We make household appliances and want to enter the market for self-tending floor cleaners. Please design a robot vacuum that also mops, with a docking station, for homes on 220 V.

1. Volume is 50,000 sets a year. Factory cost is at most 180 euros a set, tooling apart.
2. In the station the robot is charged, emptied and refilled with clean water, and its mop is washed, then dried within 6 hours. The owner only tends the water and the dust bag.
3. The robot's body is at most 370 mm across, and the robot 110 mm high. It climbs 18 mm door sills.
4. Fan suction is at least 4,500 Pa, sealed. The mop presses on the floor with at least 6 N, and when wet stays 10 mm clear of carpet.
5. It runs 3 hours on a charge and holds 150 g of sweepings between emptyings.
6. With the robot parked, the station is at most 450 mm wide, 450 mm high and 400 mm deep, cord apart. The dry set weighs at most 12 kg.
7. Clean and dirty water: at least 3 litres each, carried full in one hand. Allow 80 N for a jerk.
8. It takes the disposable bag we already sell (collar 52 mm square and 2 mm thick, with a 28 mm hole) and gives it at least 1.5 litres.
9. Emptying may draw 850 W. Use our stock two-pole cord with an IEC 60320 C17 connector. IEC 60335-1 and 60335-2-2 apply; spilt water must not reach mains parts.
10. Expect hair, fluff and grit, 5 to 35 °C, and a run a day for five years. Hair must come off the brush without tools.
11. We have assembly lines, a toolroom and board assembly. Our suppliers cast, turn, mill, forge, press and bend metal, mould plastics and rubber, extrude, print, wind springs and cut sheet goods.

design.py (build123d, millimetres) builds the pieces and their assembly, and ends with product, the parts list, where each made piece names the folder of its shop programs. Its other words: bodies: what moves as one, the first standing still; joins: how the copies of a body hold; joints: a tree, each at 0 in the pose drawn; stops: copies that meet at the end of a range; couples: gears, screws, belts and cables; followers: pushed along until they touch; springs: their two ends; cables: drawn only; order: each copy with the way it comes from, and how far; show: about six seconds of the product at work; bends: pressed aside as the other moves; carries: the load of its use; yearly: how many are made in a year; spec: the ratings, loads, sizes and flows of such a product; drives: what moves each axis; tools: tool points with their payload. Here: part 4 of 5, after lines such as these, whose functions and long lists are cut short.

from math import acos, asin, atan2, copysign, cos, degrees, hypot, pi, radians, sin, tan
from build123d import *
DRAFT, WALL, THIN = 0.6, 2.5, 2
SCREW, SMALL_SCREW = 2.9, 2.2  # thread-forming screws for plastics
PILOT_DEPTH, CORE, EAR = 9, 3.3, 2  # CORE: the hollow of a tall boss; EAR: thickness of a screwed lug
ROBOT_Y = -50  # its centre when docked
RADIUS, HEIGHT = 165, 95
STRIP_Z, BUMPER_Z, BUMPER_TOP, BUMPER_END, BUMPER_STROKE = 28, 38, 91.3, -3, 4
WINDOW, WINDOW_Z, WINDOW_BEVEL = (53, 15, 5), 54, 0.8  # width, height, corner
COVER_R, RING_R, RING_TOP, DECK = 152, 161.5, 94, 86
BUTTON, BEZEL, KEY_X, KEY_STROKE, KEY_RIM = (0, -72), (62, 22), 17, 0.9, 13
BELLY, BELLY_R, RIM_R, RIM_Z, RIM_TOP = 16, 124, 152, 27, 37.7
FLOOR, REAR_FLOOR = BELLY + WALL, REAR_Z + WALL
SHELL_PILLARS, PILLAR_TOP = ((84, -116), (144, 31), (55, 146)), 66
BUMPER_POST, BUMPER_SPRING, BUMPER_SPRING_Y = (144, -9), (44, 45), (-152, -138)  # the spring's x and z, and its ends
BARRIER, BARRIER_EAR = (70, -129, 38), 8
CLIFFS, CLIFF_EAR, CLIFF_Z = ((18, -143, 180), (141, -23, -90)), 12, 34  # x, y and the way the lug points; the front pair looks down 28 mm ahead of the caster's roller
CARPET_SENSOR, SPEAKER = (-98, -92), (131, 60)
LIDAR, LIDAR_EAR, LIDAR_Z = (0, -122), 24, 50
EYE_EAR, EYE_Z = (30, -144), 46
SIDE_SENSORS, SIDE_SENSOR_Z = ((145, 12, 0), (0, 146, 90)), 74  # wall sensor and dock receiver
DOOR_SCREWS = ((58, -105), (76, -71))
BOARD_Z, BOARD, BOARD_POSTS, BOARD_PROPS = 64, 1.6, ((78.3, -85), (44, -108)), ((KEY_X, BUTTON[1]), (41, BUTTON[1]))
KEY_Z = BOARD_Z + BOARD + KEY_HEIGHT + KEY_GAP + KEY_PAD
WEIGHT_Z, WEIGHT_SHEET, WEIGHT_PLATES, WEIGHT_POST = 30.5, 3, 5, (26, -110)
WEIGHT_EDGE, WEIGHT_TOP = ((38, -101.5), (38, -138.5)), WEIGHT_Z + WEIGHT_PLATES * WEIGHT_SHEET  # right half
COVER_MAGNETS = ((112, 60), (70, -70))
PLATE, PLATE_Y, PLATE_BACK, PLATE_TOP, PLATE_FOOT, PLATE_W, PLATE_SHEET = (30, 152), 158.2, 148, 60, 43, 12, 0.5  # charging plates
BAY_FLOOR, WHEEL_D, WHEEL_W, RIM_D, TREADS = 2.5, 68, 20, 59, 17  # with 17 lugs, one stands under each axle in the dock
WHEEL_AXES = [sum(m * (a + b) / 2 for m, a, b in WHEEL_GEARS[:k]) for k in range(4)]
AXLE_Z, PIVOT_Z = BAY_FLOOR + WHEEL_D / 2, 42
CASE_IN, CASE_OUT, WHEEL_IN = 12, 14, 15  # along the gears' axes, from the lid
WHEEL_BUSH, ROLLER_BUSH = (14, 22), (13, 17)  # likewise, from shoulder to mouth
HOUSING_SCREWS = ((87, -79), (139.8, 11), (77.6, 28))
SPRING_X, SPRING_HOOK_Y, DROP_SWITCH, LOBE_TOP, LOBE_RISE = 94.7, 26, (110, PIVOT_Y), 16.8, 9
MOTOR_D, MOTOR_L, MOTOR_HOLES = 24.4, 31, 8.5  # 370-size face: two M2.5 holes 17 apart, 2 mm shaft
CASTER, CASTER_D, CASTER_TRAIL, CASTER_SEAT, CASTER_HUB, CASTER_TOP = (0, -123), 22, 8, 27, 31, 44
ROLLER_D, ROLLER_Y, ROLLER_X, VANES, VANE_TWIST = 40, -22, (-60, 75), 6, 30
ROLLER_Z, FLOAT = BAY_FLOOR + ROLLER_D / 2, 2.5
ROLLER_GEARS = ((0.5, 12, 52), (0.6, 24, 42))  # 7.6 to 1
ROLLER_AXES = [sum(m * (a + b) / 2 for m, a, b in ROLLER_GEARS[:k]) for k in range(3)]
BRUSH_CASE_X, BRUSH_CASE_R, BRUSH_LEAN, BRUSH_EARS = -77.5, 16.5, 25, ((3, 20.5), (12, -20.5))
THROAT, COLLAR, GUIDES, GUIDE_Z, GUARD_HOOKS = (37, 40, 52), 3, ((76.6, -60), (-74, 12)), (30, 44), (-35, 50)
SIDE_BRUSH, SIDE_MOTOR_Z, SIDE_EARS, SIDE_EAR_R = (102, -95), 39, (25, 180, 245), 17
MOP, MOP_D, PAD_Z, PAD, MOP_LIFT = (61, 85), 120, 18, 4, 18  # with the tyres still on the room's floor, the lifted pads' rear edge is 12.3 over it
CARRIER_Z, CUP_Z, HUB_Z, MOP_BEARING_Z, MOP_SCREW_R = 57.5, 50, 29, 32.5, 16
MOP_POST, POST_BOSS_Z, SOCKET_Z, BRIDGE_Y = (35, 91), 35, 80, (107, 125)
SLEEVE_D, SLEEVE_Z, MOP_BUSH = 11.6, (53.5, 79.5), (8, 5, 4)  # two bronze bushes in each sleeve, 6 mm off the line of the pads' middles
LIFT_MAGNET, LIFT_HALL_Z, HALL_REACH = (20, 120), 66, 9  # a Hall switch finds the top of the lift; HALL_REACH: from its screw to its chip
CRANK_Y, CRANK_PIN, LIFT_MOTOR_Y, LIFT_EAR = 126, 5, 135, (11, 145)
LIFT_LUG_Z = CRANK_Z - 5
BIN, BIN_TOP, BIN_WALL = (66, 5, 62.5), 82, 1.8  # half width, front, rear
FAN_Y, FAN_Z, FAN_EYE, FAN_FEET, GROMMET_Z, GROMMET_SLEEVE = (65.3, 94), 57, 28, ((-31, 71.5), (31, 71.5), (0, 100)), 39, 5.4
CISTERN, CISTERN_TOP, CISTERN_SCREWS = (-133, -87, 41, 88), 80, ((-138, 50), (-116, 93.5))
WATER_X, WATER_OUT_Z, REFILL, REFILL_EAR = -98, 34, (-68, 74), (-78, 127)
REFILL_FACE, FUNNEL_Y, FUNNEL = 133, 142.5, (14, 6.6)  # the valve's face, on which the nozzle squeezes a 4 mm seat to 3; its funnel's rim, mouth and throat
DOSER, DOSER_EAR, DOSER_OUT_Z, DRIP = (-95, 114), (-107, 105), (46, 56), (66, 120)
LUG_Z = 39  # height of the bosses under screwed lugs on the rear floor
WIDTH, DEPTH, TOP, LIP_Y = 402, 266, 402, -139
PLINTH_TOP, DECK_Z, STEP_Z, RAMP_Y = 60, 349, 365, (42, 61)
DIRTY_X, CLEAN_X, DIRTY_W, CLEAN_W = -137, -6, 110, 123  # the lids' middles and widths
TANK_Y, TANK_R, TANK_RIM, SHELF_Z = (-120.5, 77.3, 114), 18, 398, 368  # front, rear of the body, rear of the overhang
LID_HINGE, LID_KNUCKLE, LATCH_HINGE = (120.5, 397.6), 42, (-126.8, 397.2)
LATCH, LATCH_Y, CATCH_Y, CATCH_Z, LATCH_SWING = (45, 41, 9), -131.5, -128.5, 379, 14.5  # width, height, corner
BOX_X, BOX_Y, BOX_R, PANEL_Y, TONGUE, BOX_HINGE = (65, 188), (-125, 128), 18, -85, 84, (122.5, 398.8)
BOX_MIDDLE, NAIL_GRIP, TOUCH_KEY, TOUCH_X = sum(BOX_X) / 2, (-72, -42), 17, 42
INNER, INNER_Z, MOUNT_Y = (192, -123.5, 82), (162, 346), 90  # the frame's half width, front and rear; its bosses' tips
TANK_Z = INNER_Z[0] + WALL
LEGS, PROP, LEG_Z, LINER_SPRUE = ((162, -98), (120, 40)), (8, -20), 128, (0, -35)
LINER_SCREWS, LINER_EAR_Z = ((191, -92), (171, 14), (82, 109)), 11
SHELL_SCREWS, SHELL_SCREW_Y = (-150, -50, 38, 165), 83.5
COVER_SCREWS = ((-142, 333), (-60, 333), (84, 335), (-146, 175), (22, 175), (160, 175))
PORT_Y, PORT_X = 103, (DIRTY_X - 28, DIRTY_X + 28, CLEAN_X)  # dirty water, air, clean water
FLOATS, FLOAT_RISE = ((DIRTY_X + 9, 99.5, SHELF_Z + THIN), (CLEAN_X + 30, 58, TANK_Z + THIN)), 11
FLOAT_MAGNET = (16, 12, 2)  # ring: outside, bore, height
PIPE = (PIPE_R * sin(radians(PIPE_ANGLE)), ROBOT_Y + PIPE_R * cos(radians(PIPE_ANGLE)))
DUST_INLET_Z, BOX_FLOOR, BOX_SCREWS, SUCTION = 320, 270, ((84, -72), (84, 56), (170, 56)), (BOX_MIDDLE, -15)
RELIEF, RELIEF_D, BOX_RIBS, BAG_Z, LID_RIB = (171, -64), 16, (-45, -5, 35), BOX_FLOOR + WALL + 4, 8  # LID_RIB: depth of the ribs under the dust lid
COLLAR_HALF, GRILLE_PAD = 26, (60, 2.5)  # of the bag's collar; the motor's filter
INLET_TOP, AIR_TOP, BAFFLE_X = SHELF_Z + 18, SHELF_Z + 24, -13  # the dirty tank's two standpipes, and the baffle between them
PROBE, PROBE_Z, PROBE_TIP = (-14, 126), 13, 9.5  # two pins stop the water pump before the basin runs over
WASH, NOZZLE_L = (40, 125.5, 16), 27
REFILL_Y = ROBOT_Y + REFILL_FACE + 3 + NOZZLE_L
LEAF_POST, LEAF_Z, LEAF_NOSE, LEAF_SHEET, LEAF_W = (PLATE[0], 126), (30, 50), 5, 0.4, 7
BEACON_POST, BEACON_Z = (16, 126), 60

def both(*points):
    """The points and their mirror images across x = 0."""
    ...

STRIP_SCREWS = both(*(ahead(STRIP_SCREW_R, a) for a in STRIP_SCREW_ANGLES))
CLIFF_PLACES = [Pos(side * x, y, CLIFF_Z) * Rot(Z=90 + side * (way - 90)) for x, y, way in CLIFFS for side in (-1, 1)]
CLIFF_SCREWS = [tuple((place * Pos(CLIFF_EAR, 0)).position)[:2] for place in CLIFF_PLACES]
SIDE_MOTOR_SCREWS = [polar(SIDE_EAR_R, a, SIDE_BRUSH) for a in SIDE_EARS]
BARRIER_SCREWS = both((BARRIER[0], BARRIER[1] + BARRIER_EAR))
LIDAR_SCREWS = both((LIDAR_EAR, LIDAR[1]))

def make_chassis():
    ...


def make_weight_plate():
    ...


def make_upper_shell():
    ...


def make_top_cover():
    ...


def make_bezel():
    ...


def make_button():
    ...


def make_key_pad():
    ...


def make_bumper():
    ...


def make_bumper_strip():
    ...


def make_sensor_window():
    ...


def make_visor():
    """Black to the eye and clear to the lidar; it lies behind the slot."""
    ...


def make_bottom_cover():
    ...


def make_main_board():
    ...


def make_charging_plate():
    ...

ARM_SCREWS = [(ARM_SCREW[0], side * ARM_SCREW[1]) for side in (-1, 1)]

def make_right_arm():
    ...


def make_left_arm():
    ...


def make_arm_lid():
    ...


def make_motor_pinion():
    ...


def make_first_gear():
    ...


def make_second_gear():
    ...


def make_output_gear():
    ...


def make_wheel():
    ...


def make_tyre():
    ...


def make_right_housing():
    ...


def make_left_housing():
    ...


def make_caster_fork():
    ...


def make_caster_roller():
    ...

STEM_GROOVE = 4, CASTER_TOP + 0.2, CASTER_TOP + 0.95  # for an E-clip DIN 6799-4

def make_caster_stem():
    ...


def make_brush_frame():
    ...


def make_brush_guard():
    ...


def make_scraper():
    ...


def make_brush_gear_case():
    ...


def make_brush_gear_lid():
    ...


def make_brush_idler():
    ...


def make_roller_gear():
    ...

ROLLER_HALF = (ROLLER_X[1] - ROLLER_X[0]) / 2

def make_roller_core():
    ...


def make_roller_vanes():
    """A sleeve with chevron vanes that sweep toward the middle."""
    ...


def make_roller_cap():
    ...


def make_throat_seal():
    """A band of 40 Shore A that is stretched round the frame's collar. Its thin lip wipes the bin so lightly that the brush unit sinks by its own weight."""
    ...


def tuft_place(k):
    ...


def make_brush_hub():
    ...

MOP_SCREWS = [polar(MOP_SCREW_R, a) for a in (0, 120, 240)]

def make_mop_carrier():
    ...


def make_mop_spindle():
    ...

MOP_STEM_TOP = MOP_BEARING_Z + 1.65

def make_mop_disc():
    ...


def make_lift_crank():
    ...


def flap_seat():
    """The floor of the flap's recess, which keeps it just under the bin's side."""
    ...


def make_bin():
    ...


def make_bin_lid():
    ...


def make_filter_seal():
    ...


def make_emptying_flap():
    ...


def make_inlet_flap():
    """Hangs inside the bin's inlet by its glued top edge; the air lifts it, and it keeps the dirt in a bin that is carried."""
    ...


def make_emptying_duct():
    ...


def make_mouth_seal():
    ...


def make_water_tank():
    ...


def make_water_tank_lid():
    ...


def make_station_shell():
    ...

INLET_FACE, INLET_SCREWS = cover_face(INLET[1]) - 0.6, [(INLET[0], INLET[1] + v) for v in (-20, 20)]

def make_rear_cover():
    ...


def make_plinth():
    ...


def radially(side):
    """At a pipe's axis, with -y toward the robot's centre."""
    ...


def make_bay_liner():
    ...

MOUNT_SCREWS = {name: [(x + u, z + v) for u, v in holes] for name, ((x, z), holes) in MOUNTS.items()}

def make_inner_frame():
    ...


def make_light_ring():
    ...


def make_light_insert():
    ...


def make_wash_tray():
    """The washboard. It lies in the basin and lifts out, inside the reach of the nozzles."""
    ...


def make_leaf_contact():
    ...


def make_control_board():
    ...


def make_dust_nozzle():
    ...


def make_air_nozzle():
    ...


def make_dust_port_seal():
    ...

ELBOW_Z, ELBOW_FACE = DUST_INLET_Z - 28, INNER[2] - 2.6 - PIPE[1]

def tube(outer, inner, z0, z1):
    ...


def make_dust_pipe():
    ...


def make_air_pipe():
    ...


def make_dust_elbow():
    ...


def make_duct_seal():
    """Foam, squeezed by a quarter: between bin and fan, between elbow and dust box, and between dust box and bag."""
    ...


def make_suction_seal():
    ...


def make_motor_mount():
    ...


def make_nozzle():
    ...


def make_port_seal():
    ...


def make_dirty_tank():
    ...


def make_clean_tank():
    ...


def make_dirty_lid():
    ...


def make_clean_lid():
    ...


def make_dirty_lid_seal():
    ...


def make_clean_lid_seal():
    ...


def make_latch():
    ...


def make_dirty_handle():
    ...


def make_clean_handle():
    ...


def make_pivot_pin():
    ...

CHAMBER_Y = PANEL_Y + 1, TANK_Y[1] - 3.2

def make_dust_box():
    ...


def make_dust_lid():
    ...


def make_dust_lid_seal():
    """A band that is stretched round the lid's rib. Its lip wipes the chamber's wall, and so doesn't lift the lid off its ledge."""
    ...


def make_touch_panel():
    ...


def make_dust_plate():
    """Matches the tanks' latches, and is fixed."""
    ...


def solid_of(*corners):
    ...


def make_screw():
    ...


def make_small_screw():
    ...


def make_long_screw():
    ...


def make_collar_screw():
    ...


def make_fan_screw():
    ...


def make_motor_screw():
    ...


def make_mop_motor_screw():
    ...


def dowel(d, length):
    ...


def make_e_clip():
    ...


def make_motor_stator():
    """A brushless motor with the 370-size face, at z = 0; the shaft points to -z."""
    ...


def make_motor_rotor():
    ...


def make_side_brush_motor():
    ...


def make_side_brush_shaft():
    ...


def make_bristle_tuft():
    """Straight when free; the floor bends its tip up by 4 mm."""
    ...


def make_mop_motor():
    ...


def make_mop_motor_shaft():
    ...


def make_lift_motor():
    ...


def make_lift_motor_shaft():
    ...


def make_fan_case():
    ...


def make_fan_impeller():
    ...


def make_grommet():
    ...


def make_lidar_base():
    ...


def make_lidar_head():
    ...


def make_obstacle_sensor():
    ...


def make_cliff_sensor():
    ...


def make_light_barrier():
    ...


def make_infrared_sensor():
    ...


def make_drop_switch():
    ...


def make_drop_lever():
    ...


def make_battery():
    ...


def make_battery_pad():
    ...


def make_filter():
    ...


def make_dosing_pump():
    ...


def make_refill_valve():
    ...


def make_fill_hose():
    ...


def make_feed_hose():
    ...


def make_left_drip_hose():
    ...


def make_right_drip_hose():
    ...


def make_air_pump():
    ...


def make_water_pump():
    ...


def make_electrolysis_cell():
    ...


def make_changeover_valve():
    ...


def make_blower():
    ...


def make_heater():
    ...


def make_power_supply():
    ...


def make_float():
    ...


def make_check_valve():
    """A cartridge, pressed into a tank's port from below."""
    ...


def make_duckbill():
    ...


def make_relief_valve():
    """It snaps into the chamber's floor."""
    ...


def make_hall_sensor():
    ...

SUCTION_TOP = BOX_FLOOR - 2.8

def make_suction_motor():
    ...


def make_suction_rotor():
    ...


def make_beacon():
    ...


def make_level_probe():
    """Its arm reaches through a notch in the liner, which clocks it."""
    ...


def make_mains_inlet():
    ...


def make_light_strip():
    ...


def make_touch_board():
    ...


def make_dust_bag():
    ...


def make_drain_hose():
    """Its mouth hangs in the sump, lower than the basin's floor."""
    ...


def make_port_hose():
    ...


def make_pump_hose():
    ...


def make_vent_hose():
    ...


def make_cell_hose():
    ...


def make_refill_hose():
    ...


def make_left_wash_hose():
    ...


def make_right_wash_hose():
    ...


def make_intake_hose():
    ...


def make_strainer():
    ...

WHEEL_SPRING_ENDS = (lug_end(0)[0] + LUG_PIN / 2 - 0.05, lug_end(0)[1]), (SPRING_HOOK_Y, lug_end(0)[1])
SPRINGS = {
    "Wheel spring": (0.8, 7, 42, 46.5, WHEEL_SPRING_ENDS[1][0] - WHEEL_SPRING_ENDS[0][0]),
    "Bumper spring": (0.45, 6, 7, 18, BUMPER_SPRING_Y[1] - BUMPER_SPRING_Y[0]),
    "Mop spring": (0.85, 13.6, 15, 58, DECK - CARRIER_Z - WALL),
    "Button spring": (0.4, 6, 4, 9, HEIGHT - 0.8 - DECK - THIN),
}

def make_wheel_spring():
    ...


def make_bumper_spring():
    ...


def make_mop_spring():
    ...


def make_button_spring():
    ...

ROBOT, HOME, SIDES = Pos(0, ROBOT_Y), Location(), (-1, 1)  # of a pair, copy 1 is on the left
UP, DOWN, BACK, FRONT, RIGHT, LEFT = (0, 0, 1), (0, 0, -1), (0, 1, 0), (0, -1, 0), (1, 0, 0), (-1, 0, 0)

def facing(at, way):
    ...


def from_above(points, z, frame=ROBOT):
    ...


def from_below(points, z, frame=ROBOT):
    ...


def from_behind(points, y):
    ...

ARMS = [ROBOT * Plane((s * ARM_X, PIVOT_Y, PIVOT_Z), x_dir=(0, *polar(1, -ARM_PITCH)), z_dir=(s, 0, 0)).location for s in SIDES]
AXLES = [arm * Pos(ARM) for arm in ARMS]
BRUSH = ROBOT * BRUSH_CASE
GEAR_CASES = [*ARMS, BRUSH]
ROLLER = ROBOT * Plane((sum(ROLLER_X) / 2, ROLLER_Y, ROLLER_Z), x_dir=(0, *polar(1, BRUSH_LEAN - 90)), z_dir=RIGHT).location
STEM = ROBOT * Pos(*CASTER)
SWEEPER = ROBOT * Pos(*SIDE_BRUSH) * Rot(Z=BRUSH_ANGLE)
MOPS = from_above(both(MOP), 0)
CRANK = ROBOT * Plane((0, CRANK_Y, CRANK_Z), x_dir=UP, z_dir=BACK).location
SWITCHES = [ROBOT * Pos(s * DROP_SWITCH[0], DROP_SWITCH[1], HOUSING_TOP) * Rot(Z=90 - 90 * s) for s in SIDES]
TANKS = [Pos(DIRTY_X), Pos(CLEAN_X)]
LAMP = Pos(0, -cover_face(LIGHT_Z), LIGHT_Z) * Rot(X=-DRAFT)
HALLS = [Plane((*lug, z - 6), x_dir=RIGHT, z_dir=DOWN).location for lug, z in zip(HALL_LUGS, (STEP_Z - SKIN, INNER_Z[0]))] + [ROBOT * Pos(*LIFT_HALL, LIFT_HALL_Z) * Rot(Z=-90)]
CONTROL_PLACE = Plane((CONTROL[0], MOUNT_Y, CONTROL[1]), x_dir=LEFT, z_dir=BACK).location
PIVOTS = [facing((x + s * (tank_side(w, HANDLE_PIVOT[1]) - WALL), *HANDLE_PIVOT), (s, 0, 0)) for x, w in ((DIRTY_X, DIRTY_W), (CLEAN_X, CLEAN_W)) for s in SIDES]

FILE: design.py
# Fasteners by kind, and by what they fix
FASTENERS = {
    "Screw": {
        "left housing": from_above([(-x, y) for x, y in HOUSING_SCREWS], PIVOT_Z + EAR),
        "right housing": from_above(HOUSING_SCREWS, PIVOT_Z + EAR),
        "left wheel": [AXLES[0] * Pos(Z=WHEEL_IN + WHEEL_W)],
        "right wheel": [AXLES[1] * Pos(Z=WHEEL_IN + WHEEL_W)],
        "side motor": from_above(SIDE_MOTOR_SCREWS, SIDE_MOTOR_Z + EAR),
        "lidar": from_above(LIDAR_SCREWS, LIDAR_Z + EAR),
        "eye": from_above(both(EYE_EAR), EYE_Z + EAR),
        "board": from_above(both(*BOARD_POSTS), BOARD_Z + BOARD),
        "lift motor": from_above(both(LIFT_EAR), LIFT_LUG_Z + EAR),
        "water tank": from_above(CISTERN_SCREWS, CISTERN_TOP),
        "doser": from_above([DOSER_EAR], LUG_Z + EAR),
        "refill": from_above([REFILL_EAR], REFILL[1] - 1 + EAR),
        "plates": from_above(both(PLATE), PLATE_TOP),
        "side sensors": from_below([s[:2] for s in SIDE_SENSORS], SIDE_SENSOR_Z - EAR),
        "upper shell": from_below(both(*SHELL_PILLARS), PILLAR_TOP - EAR),
        "door": from_below(both(*DOOR_SCREWS), BELLY - THIN),
        "liner": from_above(both(*LINER_SCREWS), LINER_EAR_Z + EAR, HOME),
        "leaves": from_above(both(LEAF_POST), LEAF_Z[0] + LEAF_SHEET, HOME),
        "beacon": from_above([BEACON_POST], BEACON_Z + EAR, HOME),
        "legs": from_above(both(*LEGS), LEG_Z + EAR, HOME),
        **{name: from_behind(points, MOUNT_Y + (BOARD if name == "control" else EAR)) for name, points in MOUNT_SCREWS.items()},
        "shell": from_above([(x, SHELL_SCREW_Y) for x in SHELL_SCREWS], STEP_Z, HOME),
        "dust box": from_above(BOX_SCREWS, BOX_FLOOR + WALL, HOME),
        "inlet": from_behind(INLET_SCREWS, INLET_FACE + EAR),
        "rear cover": from_behind(COVER_SCREWS, MOUNT_Y + EAR),
        "probe": from_above([PROBE], PROBE_Z + EAR, HOME),
    },
    "Small screw": {
        "cliffs": from_above(CLIFF_SCREWS, CLIFF_Z + EAR),
        "barriers": from_above(BARRIER_SCREWS, BARRIER[2] + 1.6),
        "switches": [place * Pos(11, 0, EAR) for place in SWITCHES],
        "left lid": from_above(ARM_SCREWS, CASE_OUT, ARMS[0]),
        "right lid": from_above(ARM_SCREWS, CASE_OUT, ARMS[1]),
        "brush lid": from_below(BRUSH_EARS, -THIN, BRUSH),
        "left stem": [MOPS[0] * Pos(Z=MOP_STEM_TOP)],
        "right stem": [MOPS[1] * Pos(Z=MOP_STEM_TOP)],
        "shell hall": [HALLS[0] * Pos(Z=BOARD)],
        "frame hall": [HALLS[1] * Pos(Z=BOARD)],
        "lift hall": [HALLS[2] * Pos(Z=BOARD)],
    },
    "Long screw": {"strip": from_below(STRIP_SCREWS, BUMPER_Z - 2.7), "brush case": from_above(BRUSH_EARS, CASE_OUT + 3, BRUSH)},
    "Fan screw": {"fan": from_above(FAN_FEET, GROMMET_Z + GROMMET_SLEEVE)},
    "Collar screw": {
        "guides": from_above(GUIDES, GUIDE_Z[1] + FLOAT),
        **{name: [Pos(x, y, z + 10 + FLOAT_RISE)] for name, (x, y, z) in zip(("dirty float", "clean float"), FLOATS)},
        "weight": from_above(both(WEIGHT_POST), WEIGHT_TOP),
    },
    # Screws in steel carry a locking patch
    "Motor screw": {
        **{name: from_below([(0, -MOTOR_HOLES), (0, MOTOR_HOLES)], CASE_IN, case) for name, case in zip(("left motor", "right motor", "brush motor"), GEAR_CASES)},
        "side hub": from_below([SIDE_BRUSH], SIDE_MOTOR_Z - 19),
    },
    "Mop motor screw": {"mop motors": [place for mop in MOPS for place in from_below(MOP_SCREWS, CUP_Z, mop)]},
    "Pin": {
        **{name: [case * Pos(x, 0, -1)] for name, case, x in zip(("left pin", "right pin", "brush pin"), GEAR_CASES, (WHEEL_AXES[1], WHEEL_AXES[1], ROLLER_AXES[1]))},
    },
    "Hinge pin": {
        **{name + " hinge": [facing((x + s * (LID_KNUCKLE / 2 - 8), *LID_HINGE), (s, 0, 0)) for s in SIDES] for name, x in (("dirty", DIRTY_X), ("clean", CLEAN_X))},
        **{name + " latch": [facing((x + s * (LATCH[0] / 2 - 14.2), *LATCH_HINGE), (s, 0, 0)) for s in SIDES] for name, x in (("dirty", DIRTY_X), ("clean", CLEAN_X))},
    },
}


def places(kind):
    return [place for group in FASTENERS[kind].values() for place in group]


def fixing(*groups):
    """The names of the fasteners of these groups."""
    return [f"{kind}-{k + 1}" for kind, listed in FASTENERS.items() for k, name in enumerate(name for name, group in listed.items() for _ in group) if name in groups]


def at(spots, piece):
    return [spot * piece for spot in spots]


if __name__ == "__main__":
    assembly = Compound(children=[
        HOME * make_plinth(),  # Plinth-1
        HOME * make_bay_liner(),  # Bay liner-1
        HOME * make_inner_frame(),  # Inner frame-1
        HOME * make_station_shell(),  # Station shell-1
        HOME * make_rear_cover(),  # Rear cover-1
        HOME * make_wash_tray(),  # Wash tray-1
        LAMP * make_light_ring(),  # Light ring-1
        LAMP * make_light_insert(),  # Light insert-1
        LAMP * make_light_strip(),  # Light strip-1
        TANKS[0] * make_dirty_tank(),  # Dirty tank-1

        TANKS[1] * make_clean_tank(),  # Clean tank-1
        TANKS[0] * make_dirty_lid(),  # Dirty lid-1
        TANKS[1] * make_clean_lid(),  # Clean lid-1
        TANKS[0] * make_dirty_lid_seal(),  # Dirty lid seal-1
        TANKS[1] * make_clean_lid_seal(),  # Clean lid seal-1
        TANKS[0] * make_dirty_handle(),  # Dirty handle-1
        TANKS[1] * make_clean_handle(),  # Clean handle-1
        *at(TANKS, make_latch()),  # Latch
        *at(PIVOTS, make_pivot_pin()),  # Pivot pin
        *at([Pos(*f) for f in FLOATS], make_float()),  # Float
        *at([Pos(*f) for f in FLOATS], tube(*FLOAT_MAGNET[:2], 0, FLOAT_MAGNET[2])),  # Float magnet
        HOME * make_intake_hose(),  # Intake hose-1
        Pos(CLEAN_X, 62, TANK_Z + THIN) * make_strainer(),  # Strainer-1
        *at([Pos(x, PORT_Y) for x in PORT_X], make_port_seal()),  # Port seal
        *at([Pos(x, PORT_Y, SHELF_Z - 7) for x in PORT_X[1:]], make_check_valve()),  # Check valve
        Pos(PORT_X[0], PORT_Y, INLET_TOP - 4) * make_duckbill(),  # Duckbill-1
        HOME * make_dust_box(),  # Dust box-1
        HOME * make_dust_lid(),  # Dust lid-1
        HOME * make_dust_lid_seal(),  # Dust lid seal-1
        *at([facing((BOX_MIDDLE + s * (TONGUE / 2 - 8.5), *BOX_HINGE), (s, 0, 0)) for s in SIDES], dowel(2, 22)),  # Dust lid pin
        HOME * make_touch_panel(),  # Touch panel-1
        HOME * make_touch_board(),  # Touch board-1
        Pos(BOX_MIDDLE, BOX_Y[0], TOP) * Rot(X=DRAFT) * Pos(Z=-TOP) * make_dust_plate(),  # Dust plate-1
        HOME * make_dust_bag(),  # Dust bag-1
        Pos(*SUCTION, BOX_FLOOR + WALL) * dowel(*GRILLE_PAD),  # Motor filter-1
        Pos(*RELIEF, BOX_FLOOR + WALL) * make_relief_valve(),  # Relief valve-1
        Pos(*SUCTION) * make_suction_motor(),  # Suction motor-1
        Pos(*SUCTION) * make_suction_rotor(),  # Suction rotor-1
        Pos(*SUCTION, TANK_Z) * make_motor_mount(),  # Motor mount-1
        Pos(*SUCTION, SUCTION_TOP) * make_suction_seal(),  # Suction seal-1
        radially(1) * make_dust_nozzle(),  # Dust nozzle-1
        radially(1) * make_dust_port_seal(),  # Dust port seal-1
        Pos(*PIPE) * make_dust_pipe(),  # Dust pipe-1
        Pos(*PIPE) * make_dust_elbow(),  # Dust elbow-1
        *at([facing((PIPE[0], PIPE[1] + ELBOW_FACE, DUST_INLET_Z), FRONT), ROBOT * facing((0, FAN_Y[0], FAN_Z), FRONT), facing((PIPE[0], CHAMBER_Y[1] - 0.7, DUST_INLET_Z), FRONT)], make_duct_seal()),  # Duct seal
        radially(-1) * make_air_nozzle(),  # Air nozzle-1
        Pos(-PIPE[0], PIPE[1]) * make_air_pipe(),  # Air pipe-1
        Pos(-PIPE[0], PIPE[1]) * make_heater(),  # Heater-1
        HOME * make_blower(),  # Blower-1
        HOME * make_air_pump(),  # Air pump-1
        HOME * make_water_pump(),  # Water pump-1
        HOME * make_electrolysis_cell(),  # Electrolysis cell-1
        HOME * make_changeover_valve(),  # Changeover valve-1
        *at([Pos(-WASH[0], *WASH[1:]), Pos(*WASH), Pos(REFILL[0], REFILL_Y, REFILL[1])], make_nozzle()),  # Nozzle
        HOME * make_drain_hose(),  # Drain hose-1
        *at([Pos(x) for x in PORT_X[1:]], make_port_hose()),  # Port hose
        HOME * make_pump_hose(),  # Pump hose-1
        HOME * make_vent_hose(),  # Vent hose-1
        HOME * make_cell_hose(),  # Cell hose-1
        HOME * make_refill_hose(),  # Refill hose-1
        HOME * make_left_wash_hose(),  # Left wash hose-1
        HOME * make_right_wash_hose(),  # Right wash hose-1
        HOME * make_power_supply(),  # Power supply-1
        CONTROL_PLACE * make_control_board(),  # Control board-1
        HOME * make_mains_inlet(),  # Mains inlet-1
        HOME * make_beacon(),  # Beacon-1
        HOME * make_level_probe(),  # Level probe-1
        *at(HALLS, make_hall_sensor()),  # Hall sensor
        *at([Pos(x) for x, _ in both(LEAF_POST)], make_leaf_contact()),  # Leaf contact

        ROBOT * make_chassis(),  # Chassis-1
        ROBOT * make_upper_shell(),  # Upper shell-1
        ROBOT * make_top_cover(),  # Top cover-1
        *at([*from_above(both(*COVER_MAGNETS), DECK - 1), *from_above(both(*COVER_MAGNETS), DECK + THIN), *(mop * Pos(Z=MOP_BEARING_Z + 3.5) for mop in MOPS), *from_above([LIFT_MAGNET], CARRIER_Z + WALL)], dowel(6, 3)),  # Magnet
        ROBOT * Pos(*BUTTON) * make_bezel(),  # Bezel-1
        ROBOT * Pos(*BUTTON) * make_button(),  # Button-1
        *at(from_below(both((KEY_X, BUTTON[1])), KEY_Z), make_key_pad()),  # Key pad
        ROBOT * Pos(*BUTTON, DECK + THIN) * make_button_spring(),  # Button spring-1
        ROBOT * make_bumper(),  # Bumper-1
        ROBOT * make_bumper_strip(),  # Bumper strip-1
        ROBOT * make_sensor_window(),  # Sensor window-1
        ROBOT * make_visor(),  # Visor-1
        *at([ROBOT * facing((x, BUMPER_SPRING_Y[0], z), BACK) for x, z in both(BUMPER_SPRING)], make_bumper_spring()),  # Bumper spring
        ROBOT * make_bottom_cover(),  # Bottom cover-1
        ROBOT * make_battery(),  # Battery-1
        ROBOT * make_battery_pad(),  # Battery pad-1
        *at([ROBOT * Pos(Z=WEIGHT_Z + k * WEIGHT_SHEET) for k in range(WEIGHT_PLATES)], make_weight_plate()),  # Weight plate
        ROBOT * Pos(Z=BOARD_Z) * make_main_board(),  # Main board-1
        *at([ROBOT * Pos(x) for x, _ in both(PLATE)], make_charging_plate()),  # Charging plate
        ROBOT * Pos(*LIDAR, LIDAR_Z) * make_lidar_base(),  # Lidar base-1
        ROBOT * Pos(*LIDAR, LIDAR_Z) * make_lidar_head(),  # Lidar head-1
        ROBOT * make_obstacle_sensor(),  # Obstacle sensor-1
        *at([ROBOT * place for place in CLIFF_PLACES], make_cliff_sensor()),  # Cliff sensor
        *at([ROBOT * Pos(*b) for b in both(BARRIER)], make_light_barrier()),  # Light barrier
        *at([ROBOT * Pos(x, y, SIDE_SENSOR_Z) * Rot(Z=way) for x, y, way in SIDE_SENSORS], make_infrared_sensor()),  # Infrared sensor
        ROBOT * Pos(*CARPET_SENSOR, FLOOR + 2) * dowel(14.1, 9),  # Carpet sensor-1
        ROBOT * Pos(*SPEAKER, REAR_FLOOR) * solid_of((10, 0), (11.5, 0), (11.5, 3), (7, 4), (7, 7), (0, 7), (0, 2.5)),  # Speaker-1
        ARMS[0] * make_left_arm(),  # Left arm-1
        ARMS[1] * make_right_arm(),  # Right arm-1
        *at(ARMS, make_arm_lid()),  # Arm lid
        ROBOT * make_left_housing(),  # Left housing-1
        ROBOT * make_right_housing(),  # Right housing-1
        *at([case * Pos(Z=CASE_OUT) for case in GEAR_CASES], make_motor_stator()),  # Motor stator
        *at([case * Pos(Z=CASE_OUT) for case in GEAR_CASES], make_motor_rotor()),  # Motor rotor
        *at(GEAR_CASES, make_motor_pinion()),  # Motor pinion
        *at([arm * Pos(WHEEL_AXES[1]) for arm in ARMS], make_first_gear()),  # First gear
        *at([arm * Pos(WHEEL_AXES[2]) for arm in ARMS], make_second_gear()),  # Second gear
        *at([arm * Pos(WHEEL_AXES[2], 0, -1) for arm in ARMS], dowel(3, 14)),  # Gear pin
        *at(AXLES, make_output_gear()),  # Output gear
        *at(AXLES, tube(14, 10, *WHEEL_BUSH)),  # Wheel bush
        *at(AXLES, make_wheel()),  # Wheel
        *at(AXLES, make_tyre()),  # Tyre
        *at([ROBOT * facing((s * SPRING_X, *WHEEL_SPRING_ENDS[0]), BACK) for s in SIDES], make_wheel_spring()),  # Wheel spring
        *at(SWITCHES, make_drop_switch()),  # Drop switch
        *at(SWITCHES, make_drop_lever()),  # Drop lever
        STEM * make_caster_fork(),  # Caster fork-1
        STEM * make_caster_stem(),  # Caster stem-1
        STEM * Pos(Z=STEM_GROOVE[1]) * make_e_clip(),  # Caster clip-1
        STEM * facing((-9, CASTER_TRAIL, CASTER_D / 2), RIGHT) * dowel(3, 18),  # Caster axle-1
        STEM * facing((0, CASTER_TRAIL, CASTER_D / 2), RIGHT) * make_caster_roller(),  # Caster roller-1
        ROBOT * make_brush_frame(),  # Brush frame-1
        ROBOT * make_brush_guard(),  # Brush guard-1
        ROBOT * make_scraper(),  # Scraper-1
        ROBOT * make_throat_seal(),  # Throat seal-1
        BRUSH * make_brush_gear_case(),  # Brush gear case-1
        BRUSH * make_brush_gear_lid(),  # Brush gear lid-1
        BRUSH * Pos(ROLLER_AXES[1]) * make_brush_idler(),  # Brush idler-1
        BRUSH * Pos(ROLLER_AXES[2]) * make_roller_gear(),  # Roller gear-1
        BRUSH * Pos(ROLLER_AXES[2]) * tube(14, 10, *ROLLER_BUSH),  # Roller bush-1
        ROLLER * make_roller_core(),  # Roller core-1
        ROLLER * make_roller_vanes(),  # Roller vanes-1
        ROLLER * Pos(Z=ROLLER_HALF - 5) * tube(11, 7.1, 0, 5),  # Roller bearing outer-1
        ROLLER * Pos(Z=ROLLER_HALF - 5) * tube(6.9, 5, 0, 5),  # Roller bearing inner-1
        ROBOT * make_roller_cap(),  # Roller cap-1
        ROBOT * Pos(*SIDE_BRUSH, SIDE_MOTOR_Z) * make_side_brush_motor(),  # Side brush motor-1
        SWEEPER * Pos(Z=SIDE_MOTOR_Z) * make_side_brush_shaft(),  # Side brush shaft-1
        SWEEPER * make_brush_hub(),  # Brush hub-1
        *at([SWEEPER * tuft_place(k) for k in range(3)], make_bristle_tuft()),  # Bristle tuft
        ROBOT * make_mop_carrier(),  # Mop carrier-1
        *at(from_above(both(MOP_POST), REAR_FLOOR), dowel(5, 55)),  # Mop post
        *at([*from_above(both(MOP_POST), SLEEVE_Z[0]), *from_below(both(MOP_POST), SLEEVE_Z[1])], tube(MOP_BUSH[0], MOP_BUSH[1] + 0.06, 0, MOP_BUSH[2])),  # Mop bush
        *at(from_above(both(MOP_POST), CARRIER_Z + WALL), make_mop_spring()),  # Mop spring
        *at([mop * Pos(Z=CUP_Z + WALL) for mop in MOPS], make_mop_motor()),  # Mop motor
        *at([mop * Pos(Z=CUP_Z + WALL) for mop in MOPS], make_mop_motor_shaft()),  # Mop motor shaft
        *at(MOPS, make_mop_spindle()),  # Mop spindle
        *at([mop * Pos(Z=MOP_BEARING_Z) for mop in MOPS], tube(21, 15.1, 0, 5)),  # Mop bearing outer
        *at([mop * Pos(Z=MOP_BEARING_Z) for mop in MOPS], tube(14.9, 12, 0, 5)),  # Mop bearing inner
        *at([mop * Pos(Z=HUB_Z) for mop in MOPS], solid_of((5.9, 0), (11.1, 0), (11.1, 3), (9.8, 3), (9.8, 1.2), (7.2, 1.2), (5.8, 2.4))),  # Lip seal
        *at(MOPS, make_mop_disc()),  # Mop disc
        *at(MOPS, solid_of((0, PAD_Z), (MOP_D / 2, PAD_Z, 1.5), (MOP_D / 2, PAD_Z + PAD), (0, PAD_Z + PAD))),  # Mop pad
        ROBOT * make_lift_motor(),  # Lift motor-1
        CRANK * make_lift_motor_shaft(),  # Lift motor shaft-1
        CRANK * make_lift_crank(),  # Lift crank-1
        ROBOT * make_fan_case(),  # Fan case-1
        ROBOT * make_fan_impeller(),  # Fan impeller-1
        *at(from_above(FAN_FEET, GROMMET_Z), make_grommet()),  # Grommet
        *at(from_above(FAN_FEET, GROMMET_Z), tube(4, 3.1, 0, GROMMET_SLEEVE)),  # Grommet sleeve
        ROBOT * make_bin(),  # Bin-1
        ROBOT * make_bin_lid(),  # Bin lid-1
        ROBOT * make_filter(),  # Filter-1
        ROBOT * make_filter_seal(),  # Filter seal-1
        ROBOT * Pos(flap_seat()) * Plane.YZ.location * make_emptying_flap(),  # Emptying flap-1
        ROBOT * Pos(0, BIN[1] + BIN_WALL, BIN_TOP) * Rot(X=DRAFT) * Pos(Z=-BIN_TOP) * make_inlet_flap(),  # Inlet flap-1
        ROBOT * Pos(BIN[0] + 1.3, 0, REAR_FLOOR) * Rot(Y=DRAFT) * Plane.YZ.location * Pos(0, -REAR_FLOOR, -2.5) * make_mouth_seal(),  # Mouth seal-1
        ROBOT * make_emptying_duct(),  # Emptying duct-1
        ROBOT * make_water_tank(),  # Water tank-1
        ROBOT * make_water_tank_lid(),  # Water tank lid-1
        ROBOT * make_dosing_pump(),  # Dosing pump-1
        ROBOT * make_refill_valve(),  # Refill valve-1
        ROBOT * facing((REFILL[0], REFILL_FACE, REFILL[1]), BACK) * tube(7.6, 2, 0, 4),  # Refill seat-1
        ROBOT * make_fill_hose(),  # Fill hose-1
        ROBOT * make_feed_hose(),  # Feed hose-1
        ROBOT * make_left_drip_hose(),  # Left drip hose-1
        ROBOT * make_right_drip_hose(),  # Right drip hose-1

        *at(places("Screw"), make_screw()),  # Screw
        *at(places("Small screw"), make_small_screw()),  # Small screw
        *at(places("Long screw"), make_long_screw()),  # Long screw
        *at(places("Fan screw"), make_fan_screw()),  # Fan screw
        *at(places("Collar screw"), make_collar_screw()),  # Collar screw
        *at(places("Motor screw"), make_motor_screw()),  # Motor screw
        *at(places("Mop motor screw"), make_mop_motor_screw()),  # Mop motor screw
        *at(places("Pin"), dowel(2, 14)),  # Pin
        *at(places("Hinge pin"), dowel(2, 14)),  # Hinge pin
    ])


# ---------------------------------------------------------------- the product
WHITE, PALE, BLACK, DARK, SLATE, GREY, NATURAL = (colour + " plastic" for colour in ("#d3d6e2", "#b4b7c2", "#14161f", "#3c3e48", "#58606e", "#70747e", "#f0eee6"))
RUBBER, SILICONE, BRISTLE, STEEL = "black rubber", "#e8e8e4 plastic", "#a4a7b2 plastic", "stainless steel"


def made(material, finish, *names, **more):
    return {name: {"folder": name.lower().replace(" ", "_"), "material": material, "finish": finish, **more} for name in names}


def bought(what, finish, material, *weighed, **more):
    """Each piece of a bought unit is given as (name, grams)."""
    return {name: {"bought": what, "finish": finish, "material": material, "grams": grams, **more} for name, grams in weighed}


def tapped(d, pitch, points, a, b):
    return [{"male": False, "d": d, "pitch": pitch, "from": [*at, a], "to": [*at, b]} for at in points]


def hoses(what, outer, *weighed):
    return {k: v for name, grams in weighed for k, v in bought(f"silicone hose {what}, cut to length", SILICONE, "silicone", (name, grams), tube=outer).items()}


WHEEL_MOTOR = "brushless motor 24 x 31, 14.4 V 12 W, with driver and Hall encoder"
SIDE_MOTOR = "brushless gear motor 25 mm, 14.4 V 3 W, 180 rpm, with driver"
MOP_MOTOR = "brushless gear motor 37 mm, 14.4 V 6 W, 180 rpm, with driver"
LIFT_MOTOR = "micro gear motor 12 mm, 14.4 V 1 W, 20 rpm, self-locking, with driver and encoder"
MICROSWITCH = "subminiature lever microswitch 30 V 0.1 A"
PIECES = {
    **made("ABS V0", WHITE, "Station shell", "Rear cover"),
    **made("ABS V0", BLACK, "Plinth", "Inner frame"),
    **made("ABS", BLACK, "Bay liner", "Wash tray", "Light insert", "Dust nozzle", "Dust elbow", "Bottom cover", "Left housing", "Right housing", "Left arm", "Right arm",
           "Wheel", "Brush frame", "Brush gear case", "Roller core", "Mop carrier", "Emptying duct", "Water tank", "Water tank lid", "Bezel"),
    **made("ABS", DARK, "Dirty tank", "Clean tank", "Dirty lid", "Clean lid", "Dust box", "Dust lid", "Pivot pin", "Nozzle"),
    **made("ABS", SLATE, "Dirty handle", "Clean handle", "Latch", "Dust plate", "Brush guard", "Mop disc"),
    **made("PC-ABS V0", BLACK, "Chassis"),
    **made("ABS", WHITE, "Upper shell", "Bumper"),
    **made("ABS", PALE, "Top cover", "Bumper strip", "Button"),
    **made("PC", GREY, "Touch panel"),
    **made("PC", BLACK, "Sensor window", "Visor", "Air nozzle"),
    **made("PC", "#28c8f0 plastic", "Light ring"),
    **made("PC", "clear", "Bin", "Bin lid"),
    **made("acetal (POM)", NATURAL, "Motor pinion", "First gear", "Second gear", "Output gear", "Brush idler", "Roller gear", "Roller cap", "Mop spindle", "Lift crank"),
    **made("PA6", BLACK, "Caster fork", "Caster roller", "Arm lid", "Brush gear lid"),
    **made("PA6", BRISTLE, "Brush hub"),
    **made("TPE", RUBBER, "Tyre", "Motor mount"),
    **made("TPE", SLATE, "Roller vanes"),
    **made("silicone", SILICONE, "Port seal", "Dust lid seal", "Throat seal"),
    **made("rubber EPDM", RUBBER, "Emptying flap", "Inlet flap", "Scraper", "Key pad"),
    # Soft foam; closed-cell EPDM on the tanks' lids
    **made("foam", RUBBER, "Dirty lid seal", "Clean lid seal", "Suction seal", "Dust port seal", "Duct seal", "Filter seal", "Mouth seal", "Battery pad"),
    **made("galvanised steel DX51D", "zinc steel", "Weight plate"),
    **made("ABS", GREY, "Dust pipe"),
    **made("PC", GREY, "Air pipe"),
    **made("cold-heading steel C10C", "zinc steel", "Caster stem"),
    **made("phosphor bronze", "nickel", "Leaf contact", flexible=True),
    **made("brass C260", "nickel", "Charging plate"),
    **made("stainless steel 304", STEEL, *SPRINGS),
    **made("FR4", "green", "Main board", "Control board"),
    **{name: {"bought": size} for name, size in {
        "Screw": "TAPPING 2.9x9.5", "Small screw": "TAPPING 2.2x6.5", "Long screw": "TAPPING 2.2x9.5", "Fan screw": "TAPPING 2.9x13", "Motor screw": "ISO7045 M2.5x5",
        "Mop motor screw": "ISO7045 M3x6", "Pin": "ISO2338 2x14", "Gear pin": "ISO2338 3x14", "Mop post": "ISO2338 5x55",
        "Caster clip": "DIN6799 4", "Magnet": "MAGNET 6x3", "Roller bearing outer": "BEARING 685", "Roller bearing inner": "BEARING 685",
        "Mop bearing outer": "BEARING 6801", "Mop bearing inner": "BEARING 6801"}.items()},
    **bought("stainless thread-forming screw 2.9 x 8 with collar", STEEL, "stainless steel 304", ("Collar screw", 0.9), threads=[{"male": True, "d": SCREW, "pitch": -1.1, "from": [0, 0, 0], "to": [0, 0, -8]}]),
    **bought("stainless hinge pin 2 x 14, knurled at one end", STEEL, "stainless steel 304", ("Hinge pin", 0.3)),
    **bought("stainless hinge pin 2 x 22, knurled at one end", STEEL, "stainless steel 304", ("Dust lid pin", 0.5)),
    **bought("stainless axle pin 3 x 18, knurled at one end", STEEL, "stainless steel 304", ("Caster axle", 1)),
    **bought("spacer sleeve 3.1 x 4 x 5.4", "brass", "brass C360", ("Grommet sleeve", 0.2)),
    **bought("oil-soaked bronze bush 10 x 14 x 8", "bronze", "sintered bronze", ("Wheel bush", 4)),
    **bought("oil-soaked bronze bush 10 x 14 x 4", "bronze", "sintered bronze", ("Roller bush", 2)),
    **bought("oil-soaked bronze bush 5 x 8 x 4", "bronze", "sintered bronze", ("Mop bush", 0.8)),
    **bought("shaft seal 12 x 22 x 3, NBR", RUBBER, "rubber NBR", ("Lip seal", 1)),
    **bought("damping grommet 4 x 6 x 2, EPDM", RUBBER, "rubber EPDM", ("Grommet", 0.3)),
    **bought(WHEEL_MOTOR, STEEL, "steel", ("Motor stator", 42), threads=tapped(2.5, 0.45, ((0, -MOTOR_HOLES), (0, MOTOR_HOLES)), 0, 3.6)),
    **bought(WHEEL_MOTOR, STEEL, "steel", ("Motor rotor", 16)),
    **bought(SIDE_MOTOR, BLACK, "steel", ("Side brush motor", 48)),
    **bought(SIDE_MOTOR, STEEL, "steel", ("Side brush shaft", 5), threads=tapped(2.5, 0.45, [(0, 0)], -17, -12)),
    **bought(MOP_MOTOR, STEEL, "steel", ("Mop motor", 125), threads=tapped(3, 0.5, MOP_SCREWS, 0, 5)),
    **bought(MOP_MOTOR, STEEL, "steel", ("Mop motor shaft", 5)),
    **bought(LIFT_MOTOR, STEEL, "steel", ("Lift motor", 12), ("Lift motor shaft", 1)),
    **bought("suction fan with brushless motor and driver, 14.4 V 40 W, 5000 Pa", BLACK, "PBT-GF30", ("Fan case", 85), ("Fan impeller", 20)),
    **bought("time-of-flight lidar with direct-drive motor, 5 V 1 W, 6 turns a second", BLACK, "PC", ("Lidar base", 32), ("Lidar head", 15)),
    **bought("lithium-ion pack 4S2P 18650, 14.8 V 7000 mAh, with protection, thermistor and socket", "#2860b0 plastic", "PVC", ("Battery", 420)),
    **bought("line-laser obstacle sensor 5 V 0.8 W", BLACK, "PC", ("Obstacle sensor", 12)),
    **bought("infrared cliff sensor 5 V 0.05 W", BLACK, "PC", ("Cliff sensor", 2)),
    **bought("slotted light barrier 5 V 0.05 W", BLACK, "PC", ("Light barrier", 1)),
    **bought("infrared sensor with emitter and receiver, 5 V 0.05 W", BLACK, "PC", ("Infrared sensor", 2)),
    **bought("ultrasonic carpet sensor 5 V 0.05 W", STEEL, "aluminium", ("Carpet sensor", 3)),
    **bought("speaker 23 mm, 8 ohm 0.5 W", BLACK, "steel", ("Speaker", 5)),
    **bought(MICROSWITCH, BLACK, "PBT-GF30", ("Drop switch", 1)),
    **bought(MICROSWITCH, STEEL, "stainless steel 304", ("Drop lever", 0.2)),
    **bought("peristaltic dosing pump, two channels, 5 V 0.5 W", NATURAL, "PP", ("Dosing pump", 24)),
    **bought("water check valve with docking funnel and seat", NATURAL, "PP", ("Refill valve", 2)),
    **bought("water check valve with docking funnel and seat", RUBBER, "foam", ("Refill seat", 0.1)),
    **bought("pleated HEPA filter 92 x 46 x 9", NATURAL, "paper", ("Filter", 12)),
    **bought("microfibre mop pad 120 mm with hook-and-loop back", "#d8dce4 fabric", "fabric", ("Mop pad", 12)),
    **bought("nylon bristle tuft", BRISTLE, "PA6", ("Bristle tuft", 0.4), flexible=True),
    **bought("foamed ring float 22 x 10, grooved for its magnet", NATURAL, "PP", ("Float", 1)),
    **bought("epoxy-coated neodymium ring magnet 16 x 12 x 2", BLACK, "NdFeB", ("Float magnet", 1.3)),
    **bought("intake strainer for 4 mm hose", NATURAL, "PP", ("Strainer", 2)),
    **bought("spring check valve cartridge 6 mm, opens at 2 kPa", NATURAL, "PP", ("Check valve", 0.2)),
    **bought("silicone duckbill valve for a 9 mm spigot", SILICONE, "silicone", ("Duckbill", 0.6)),
    **bought("snap-in vacuum relief valve 16 mm, opens at 14 kPa", NATURAL, "PP", ("Relief valve", 3)),
    **bought("washable motor filter pad 60 x 2.5", NATURAL, "felt", ("Motor filter", 1)),
    **bought("water level probe with two stainless pins, 5 V 0.01 W", BLACK, "PP", ("Level probe", 2)),
    **bought("dust bag 2 litres with collar", NATURAL, "fabric", ("Dust bag", 22)),
    **bought("vacuum motor with fan wheel, 220 V 800 W, with thermal cut-out", STEEL, "steel", ("Suction motor", 620), ("Suction rotor", 310)),
    **bought("PTC air heater 20 V 60 W with thermostat and thermal fuse", BLACK, "PPS-GF40", ("Heater", 45)),
    **bought("radial blower fan 20 V 4 W", BLACK, "PBT-GF30", ("Blower", 80)),
    **bought("diaphragm air pump 20 V 6 W, with relief at 10 kPa", NATURAL, "PP", ("Air pump", 70)),
    **bought("diaphragm water pump 20 V 5 W", NATURAL, "PP", ("Water pump", 70)),
    **bought("water electrolysis cell 20 V 4 W", NATURAL, "PP", ("Electrolysis cell", 28)),
    **bought("twin solenoid valve, one inlet and two ways, 20 V 3 W a coil, both shut when dead", NATURAL, "PP", ("Changeover valve", 70)),
    **bought("enclosed power supply 220 V to 20 V 6 A, double insulated", BLACK, "PC V0", ("Power supply", 340)),
    **bought("mains inlet IEC 60320 C18, 250 V, with 6.3 A fuse", BLACK, "PA6 V0", ("Mains inlet", 16)),
    **bought("infrared docking beacon with receiver, 5 V 0.3 W", BLACK, "PC", ("Beacon", 4)),
    **bought("Hall switch module 5 V 0.02 W", "green", "FR4", ("Hall sensor", 1)),
    **bought("LED light strip 5 V 1 W", NATURAL, "FR4", ("Light strip", 6)),
    **bought("capacitive touch module with four lamps, 5 V 0.2 W", "green", "FR4", ("Touch board", 8)),
    **bought("formed silicone hose 8 x 11, with its bends cured in", SILICONE, "silicone", ("Drain hose", 22), tube=11),
    **hoses("8 x 11", 11, ("Port hose", 2)),
    **hoses("4 x 6.5", 6.5, ("Pump hose", 2), ("Vent hose", 2), ("Cell hose", 1), ("Refill hose", 2), ("Left wash hose", 4), ("Right wash hose", 4), ("Intake hose", 6)),
    **hoses("3.4 x 5", 5, ("Fill hose", 1), ("Feed hose", 0.3)),
    **hoses("3.1 x 5", 5, ("Left drip hose", 0.5), ("Right drip hose", 3)),
}


def copies(*names):
    """ "Wheel" is Wheel-1; ("Magnet", 5, 8) is Magnet-5 to Magnet-8; a list holds finished names."""
    spell = lambda n: n if isinstance(n, list) else [f"{n}-1"] if isinstance(n, str) else [f"{n[0]}-{k}" for k in range(n[1], n[-1] + 1)]
    return [copy for name in names for copy in spell(name)]


def numbered(k, *names):
    return [f"{name}-{k}" for name in names]


def robot(x, y, z):
    return [x, y + ROBOT_Y, z]


def spot(place):
    return [round(v, 3) for v in place.position]


HANDS, WATERS = ((1, "left", "Left"), (2, "right", "Right")), ((1, "dirty", "Dirty", DIRTY_X), (2, "clean", "Clean", CLEAN_X))
BODIES = {
    "station": copies("Plinth"),
    "dust lid": copies("Dust lid", "Dust lid seal"),
    "emptying fan": copies("Suction rotor"),
    "robot": copies("Chassis", "Upper shell", "Top cover", ("Magnet", 1, 8), "Bezel", "Button spring", ("Bumper spring", 1, 2), "Bottom cover", "Battery", "Battery pad", "Main board", ("Charging plate", 1, 2), "Lidar base",
                    "Obstacle sensor", ("Cliff sensor", 1, 4), ("Light barrier", 1, 2), ("Infrared sensor", 1, 2), "Carpet sensor", "Speaker", "Left housing", "Right housing", ("Wheel spring", 1, 2), ("Drop switch", 1, 2),
                    "Side brush motor", ("Mop post", 1, 2), ("Mop spring", 1, 2), "Lift motor", "Fan case", ("Grommet", 1, 3), ("Duct seal", 2), "Bin", "Bin lid", "Filter", "Emptying flap", "Inlet flap", ("Hall sensor", 3), "Emptying duct", "Water tank",
                    "Water tank lid", "Dosing pump", "Refill valve", "Refill seat", "Filter seal", "Mouth seal", ("Grommet sleeve", 1, 3), ("Weight plate", 1, WEIGHT_PLATES), "Fill hose", "Feed hose", "Left drip hose", "Right drip hose",
                    fixing("left housing", "right housing", "side motor", "lidar", "eye", "board", "lift motor", "water tank", "doser", "refill", "plates", "side sensors", "upper shell", "door", "cliffs", "barriers",
                           "switches", "fan", "guides", "weight", "lift hall")),
    "button": copies("Button", ("Key pad", 1, 2)),
    "bumper": copies("Bumper", "Bumper strip", "Sensor window", "Visor", fixing("strip")),
    "lidar": copies("Lidar head"),
    "fan": copies("Fan impeller"),
    "caster": copies("Caster fork", "Caster stem", "Caster clip", "Caster axle"),
    "caster roller": copies("Caster roller"),
    "brush unit": copies("Brush frame", "Brush guard", "Scraper", "Throat seal", "Brush gear case", "Brush gear lid", "Roller bush", "Roller cap", "Roller bearing inner", ("Motor stator", 3), fixing("brush lid", "brush case", "brush motor", "brush pin")),
    "brush rotor": numbered(3, "Motor rotor", "Motor pinion"),
    "brush idler": copies("Brush idler"),
    "roller": copies("Roller gear", "Roller core", "Roller vanes", "Roller bearing outer"),
    "side brush": copies("Side brush shaft", "Brush hub", ("Bristle tuft", 1, 3), fixing("side hub")),
    "mop carrier": copies("Mop carrier", ("Mop motor", 1, 2), ("Mop bearing outer", 1, 2), ("Lip seal", 1, 2), ("Mop bush", 1, 4), ("Magnet", 11), fixing("mop motors")),
    "lift crank": copies("Lift crank", "Lift motor shaft"),
}
JOINS = [
    *([f"{a}-1", f"{b}-1", how] for a, b, how in (
        ("Light ring", "Station shell", "glue"), ("Light insert", "Light ring", "glue"), ("Light strip", "Light ring", "glue"), ("Wash tray", "Plinth", "rests"),
        ("Touch panel", "Dust box", "glue"), ("Touch board", "Touch panel", "glue"), ("Dust plate", "Dust box", "glue"), ("Dust lid seal", "Dust lid", "press"),
        ("Suction seal", "Suction motor", "glue"), ("Dust port seal", "Dust nozzle", "glue"), ("Duct seal", "Dust elbow", "glue"),
        ("Dust nozzle", "Plinth", "glue"), ("Dust pipe", "Dust nozzle", "glue"), ("Dust elbow", "Dust pipe", "glue"), ("Air nozzle", "Plinth", "glue"), ("Air pipe", "Air nozzle", "glue"),
        ("Dust bag", "Dust box", "rests"), ("Suction motor", "Motor mount", "press"), ("Motor mount", "Inner frame", "press"), ("Heater", "Air pipe", "press"), ("Bin", "Chassis", "rests"), ("Filter", "Bin", "rests"),
        ("Motor filter", "Dust box", "rests"), ("Relief valve", "Dust box", "snap"), ("Duckbill", "Dirty tank", "press"), ("Inlet flap", "Bin", "glue"),
        ("Intake hose", "Clean tank", "press"), ("Strainer", "Intake hose", "press"),
        ("Drain hose", "Port seal", "press"), ("Port hose", "Air pump", "press"), ("Vent hose", "Air pump", "press"), ("Pump hose", "Water pump", "press"), ("Cell hose", "Electrolysis cell", "press"),
        ("Refill hose", "Changeover valve", "press"), ("Left wash hose", "Changeover valve", "press"), ("Right wash hose", "Changeover valve", "press"),
        ("Bezel", "Upper shell", "glue"), ("Sensor window", "Bumper", "glue"), ("Visor", "Bumper", "glue"), ("Battery pad", "Battery", "glue"), ("Carpet sensor", "Chassis", "glue"), ("Speaker", "Chassis", "glue"),
        ("Caster stem", "Caster fork", "press"), ("Caster axle", "Caster fork", "press"), ("Brush guard", "Brush frame", "snap"), ("Throat seal", "Brush frame", "press"),
        ("Roller bush", "Brush gear case", "press"), ("Roller vanes", "Roller core", "overmould"), ("Roller bearing outer", "Roller core", "press"), ("Roller bearing inner", "Roller cap", "press"),
        ("Lift crank", "Lift motor shaft", "press"), ("Bin lid", "Bin", "snap"), ("Emptying flap", "Bin", "glue"), ("Emptying duct", "Chassis", "weld"), ("Water tank lid", "Water tank", "weld"),
        ("Scraper", "Brush guard", "glue"), ("Filter seal", "Filter", "glue"), ("Mouth seal", "Emptying duct", "glue"),
        ("Fill hose", "Water tank", "press"), ("Feed hose", "Water tank", "press"), ("Left drip hose", "Dosing pump", "press"), ("Right drip hose", "Dosing pump", "press"))),
    ["Port hose-2", "Water pump-1", "press"], ["Duct seal-2", "Fan case-1", "glue"], ["Duct seal-3", "Dust box-1", "glue"], ["Motor pinion-3", "Motor rotor-3", "press"], [*fixing("brush pin"), "Brush gear case-1", "press"],
    *([copy, f"{holder}-1", how] for many, holder, how in (
        (("Port seal", 1, 3), "Station shell", "snap"), (("Nozzle", 1, 3), "Bay liner", "glue"), (("Dust lid pin", 1, 2), "Dust box", "press"), (("Magnet", 1, 4), "Upper shell", "glue"),
        (("Magnet", 5, 8), "Top cover", "glue"), (("Bristle tuft", 1, 3), "Brush hub", "glue"), (("Mop post", 1, 2), "Chassis", "press"), (("Mop bearing outer", 1, 2), "Mop carrier", "press"),
        (("Lip seal", 1, 2), "Mop carrier", "press"), (("Mop bush", 1, 4), "Mop carrier", "press"), (("Magnet", 11), "Mop carrier", "glue"), (("Key pad", 1, 2), "Button", "glue")) for copy in copies(many)),
    *([f"Magnet-{k}", f"Magnet-{k + 4}", "magnet"] for k in range(1, 5)),
]


def hinge(name, on, at, axis, moves=None, **more):
    return {"name": name, "type": "hinge", "on": on, "moves": moves or name, "at": list(at), "axis": list(axis), **more}


def slide(name, on, at, axis, travel, moves=None, **more):
    return {**hinge(name, on, at, axis, moves, range=list(travel), **more), "type": "slide"}


def stop(joint, at, a, b):
    return {"joint": joint, "at": at, "between": copies(a, b)}


def mesh(stage, pinion, wheel, between):
    return {"follows": pinion, "drive": wheel, "ratio": -stage[2] / stage[1], "between": between}


def drive(joint, by, rated, peak, rpm):
    return {"joint": joint, "by": by, "rated": rated, "peak": peak, "speed": 6 * rpm}


def spring(copy, a, a_at, b, b_at):
    return {"copy": copy, "from": [a, list(a_at)], "to": [b, list(b_at)]}


RUN, SWEEP, TURN = 330, 200, 90  # of the robot: out of the bay, on along the floor, and round on the spot
OUTSIDE = {"travel.slide": RUN}

JOINTS = [
    hinge("dust lid", "station", (BOX_MIDDLE, *BOX_HINGE), LEFT, range=[0, 90], holds_by="hand"),
    hinge("emptying fan", "station", (*SUCTION, SUCTION_TOP - 27), UP),
    # The robot is free on its wheels; this joint is only its way out of the bay and one turn
    hinge("travel", "station", robot(0, 0, AXLE_Z), FRONT, "robot", type="turn-slide", about=list(UP), range={"slide": [0, RUN + SWEEP], "turn": [-180, 180]}, after={"travel.slide": RUN + SWEEP}, lifts_off=True, comes_out=True),
    slide("button", "robot", robot(*BUTTON, HEIGHT), DOWN, (0, KEY_STROKE)),  # it also rocks, to press one key alone
    slide("bumper", "robot", robot(0, -RADIUS, WINDOW_Z), BACK, (0, BUMPER_STROKE)),  # hit off centre it also swings, and cuts one beam alone
    hinge("lidar", "robot", robot(*LIDAR, LIDAR_Z + 16), UP),
    hinge("fan", "robot", robot(0, FAN_Y[1] - 7, FAN_Z), BACK),
    hinge("caster", "robot", robot(*CASTER, CASTER_SEAT + 8), UP),
    hinge("caster roller", "caster", robot(CASTER[0], CASTER[1] + CASTER_TRAIL, CASTER_D / 2), RIGHT),
    slide("brush float", "robot", robot(0, ROLLER_Y, ROLLER_Z), UP, (-FLOAT, FLOAT), "brush unit", after=OUTSIDE),
    hinge("roller", "brush unit", spot(ROLLER), LEFT),
    hinge("brush idler", "brush unit", spot(BRUSH * Pos(ROLLER_AXES[1], 0, 6)), LEFT),
    hinge("brush rotor", "brush unit", spot(BRUSH * Pos(Z=CASE_OUT)), LEFT),
    hinge("side brush", "robot", robot(*SIDE_BRUSH, SIDE_MOTOR_Z), DOWN, after=OUTSIDE),
    hinge("lift crank", "robot", spot(CRANK * Pos(Z=10)), BACK, after=OUTSIDE),
    slide("mop lift", "robot", robot(0, MOP_POST[1], CARRIER_Z), UP, (-MOP_LIFT, 0), "mop carrier", after=OUTSIDE),  # in the bay it only lowers the pads into the water, on to the washboard
]
STOPS = [
    stop("button", 0, "Button", "Bezel"), stop("button", KEY_STROKE, "Button", "Upper shell"), stop("bumper", 0, "Bumper", "Chassis"), stop("bumper", BUMPER_STROKE, "Bumper strip", "Chassis"),
    stop("brush float", -FLOAT, "Brush frame", "Chassis"), stop("brush float", FLOAT, "Brush frame", fixing("guides")[:1]), stop("dust lid", 0, "Dust lid", "Dust box"),
]
COUPLES = [mesh(ROLLER_GEARS[1], "brush idler", "roller", copies("Brush idler", "Roller gear")), mesh(ROLLER_GEARS[0], "brush rotor", "brush idler", ["Motor pinion-3", "Brush idler-1"])]
DRIVES = [
    drive("roller", numbered(3, "Motor stator", "Motor rotor"), 0.07, 0.15, 1270), drive("side brush", copies("Side brush motor", "Side brush shaft"), 0.04, 0.12, 180),
    drive("lift crank", copies("Lift motor", "Lift motor shaft"), 0.2, 0.4, 20), drive("lidar", copies("Lidar base", "Lidar head"), 0.001, 0.003, 360),
    drive("fan", copies("Fan case", "Fan impeller"), 0.01, 0.02, 30000), drive("emptying fan", copies("Suction motor", "Suction rotor"), 0.14, 0.4, 32000),
]
FOLLOWERS = [{"joint": "mop lift", "between": copies("Mop carrier", "Lift crank"), "toward": -1}, {"joint": "brush float", "between": copies("Roller vanes", "Plinth"), "toward": -1}]
COILS = [spring("Button spring-1", "robot", robot(*BUTTON, DECK + THIN), "button", robot(*BUTTON, HEIGHT - 0.8))]
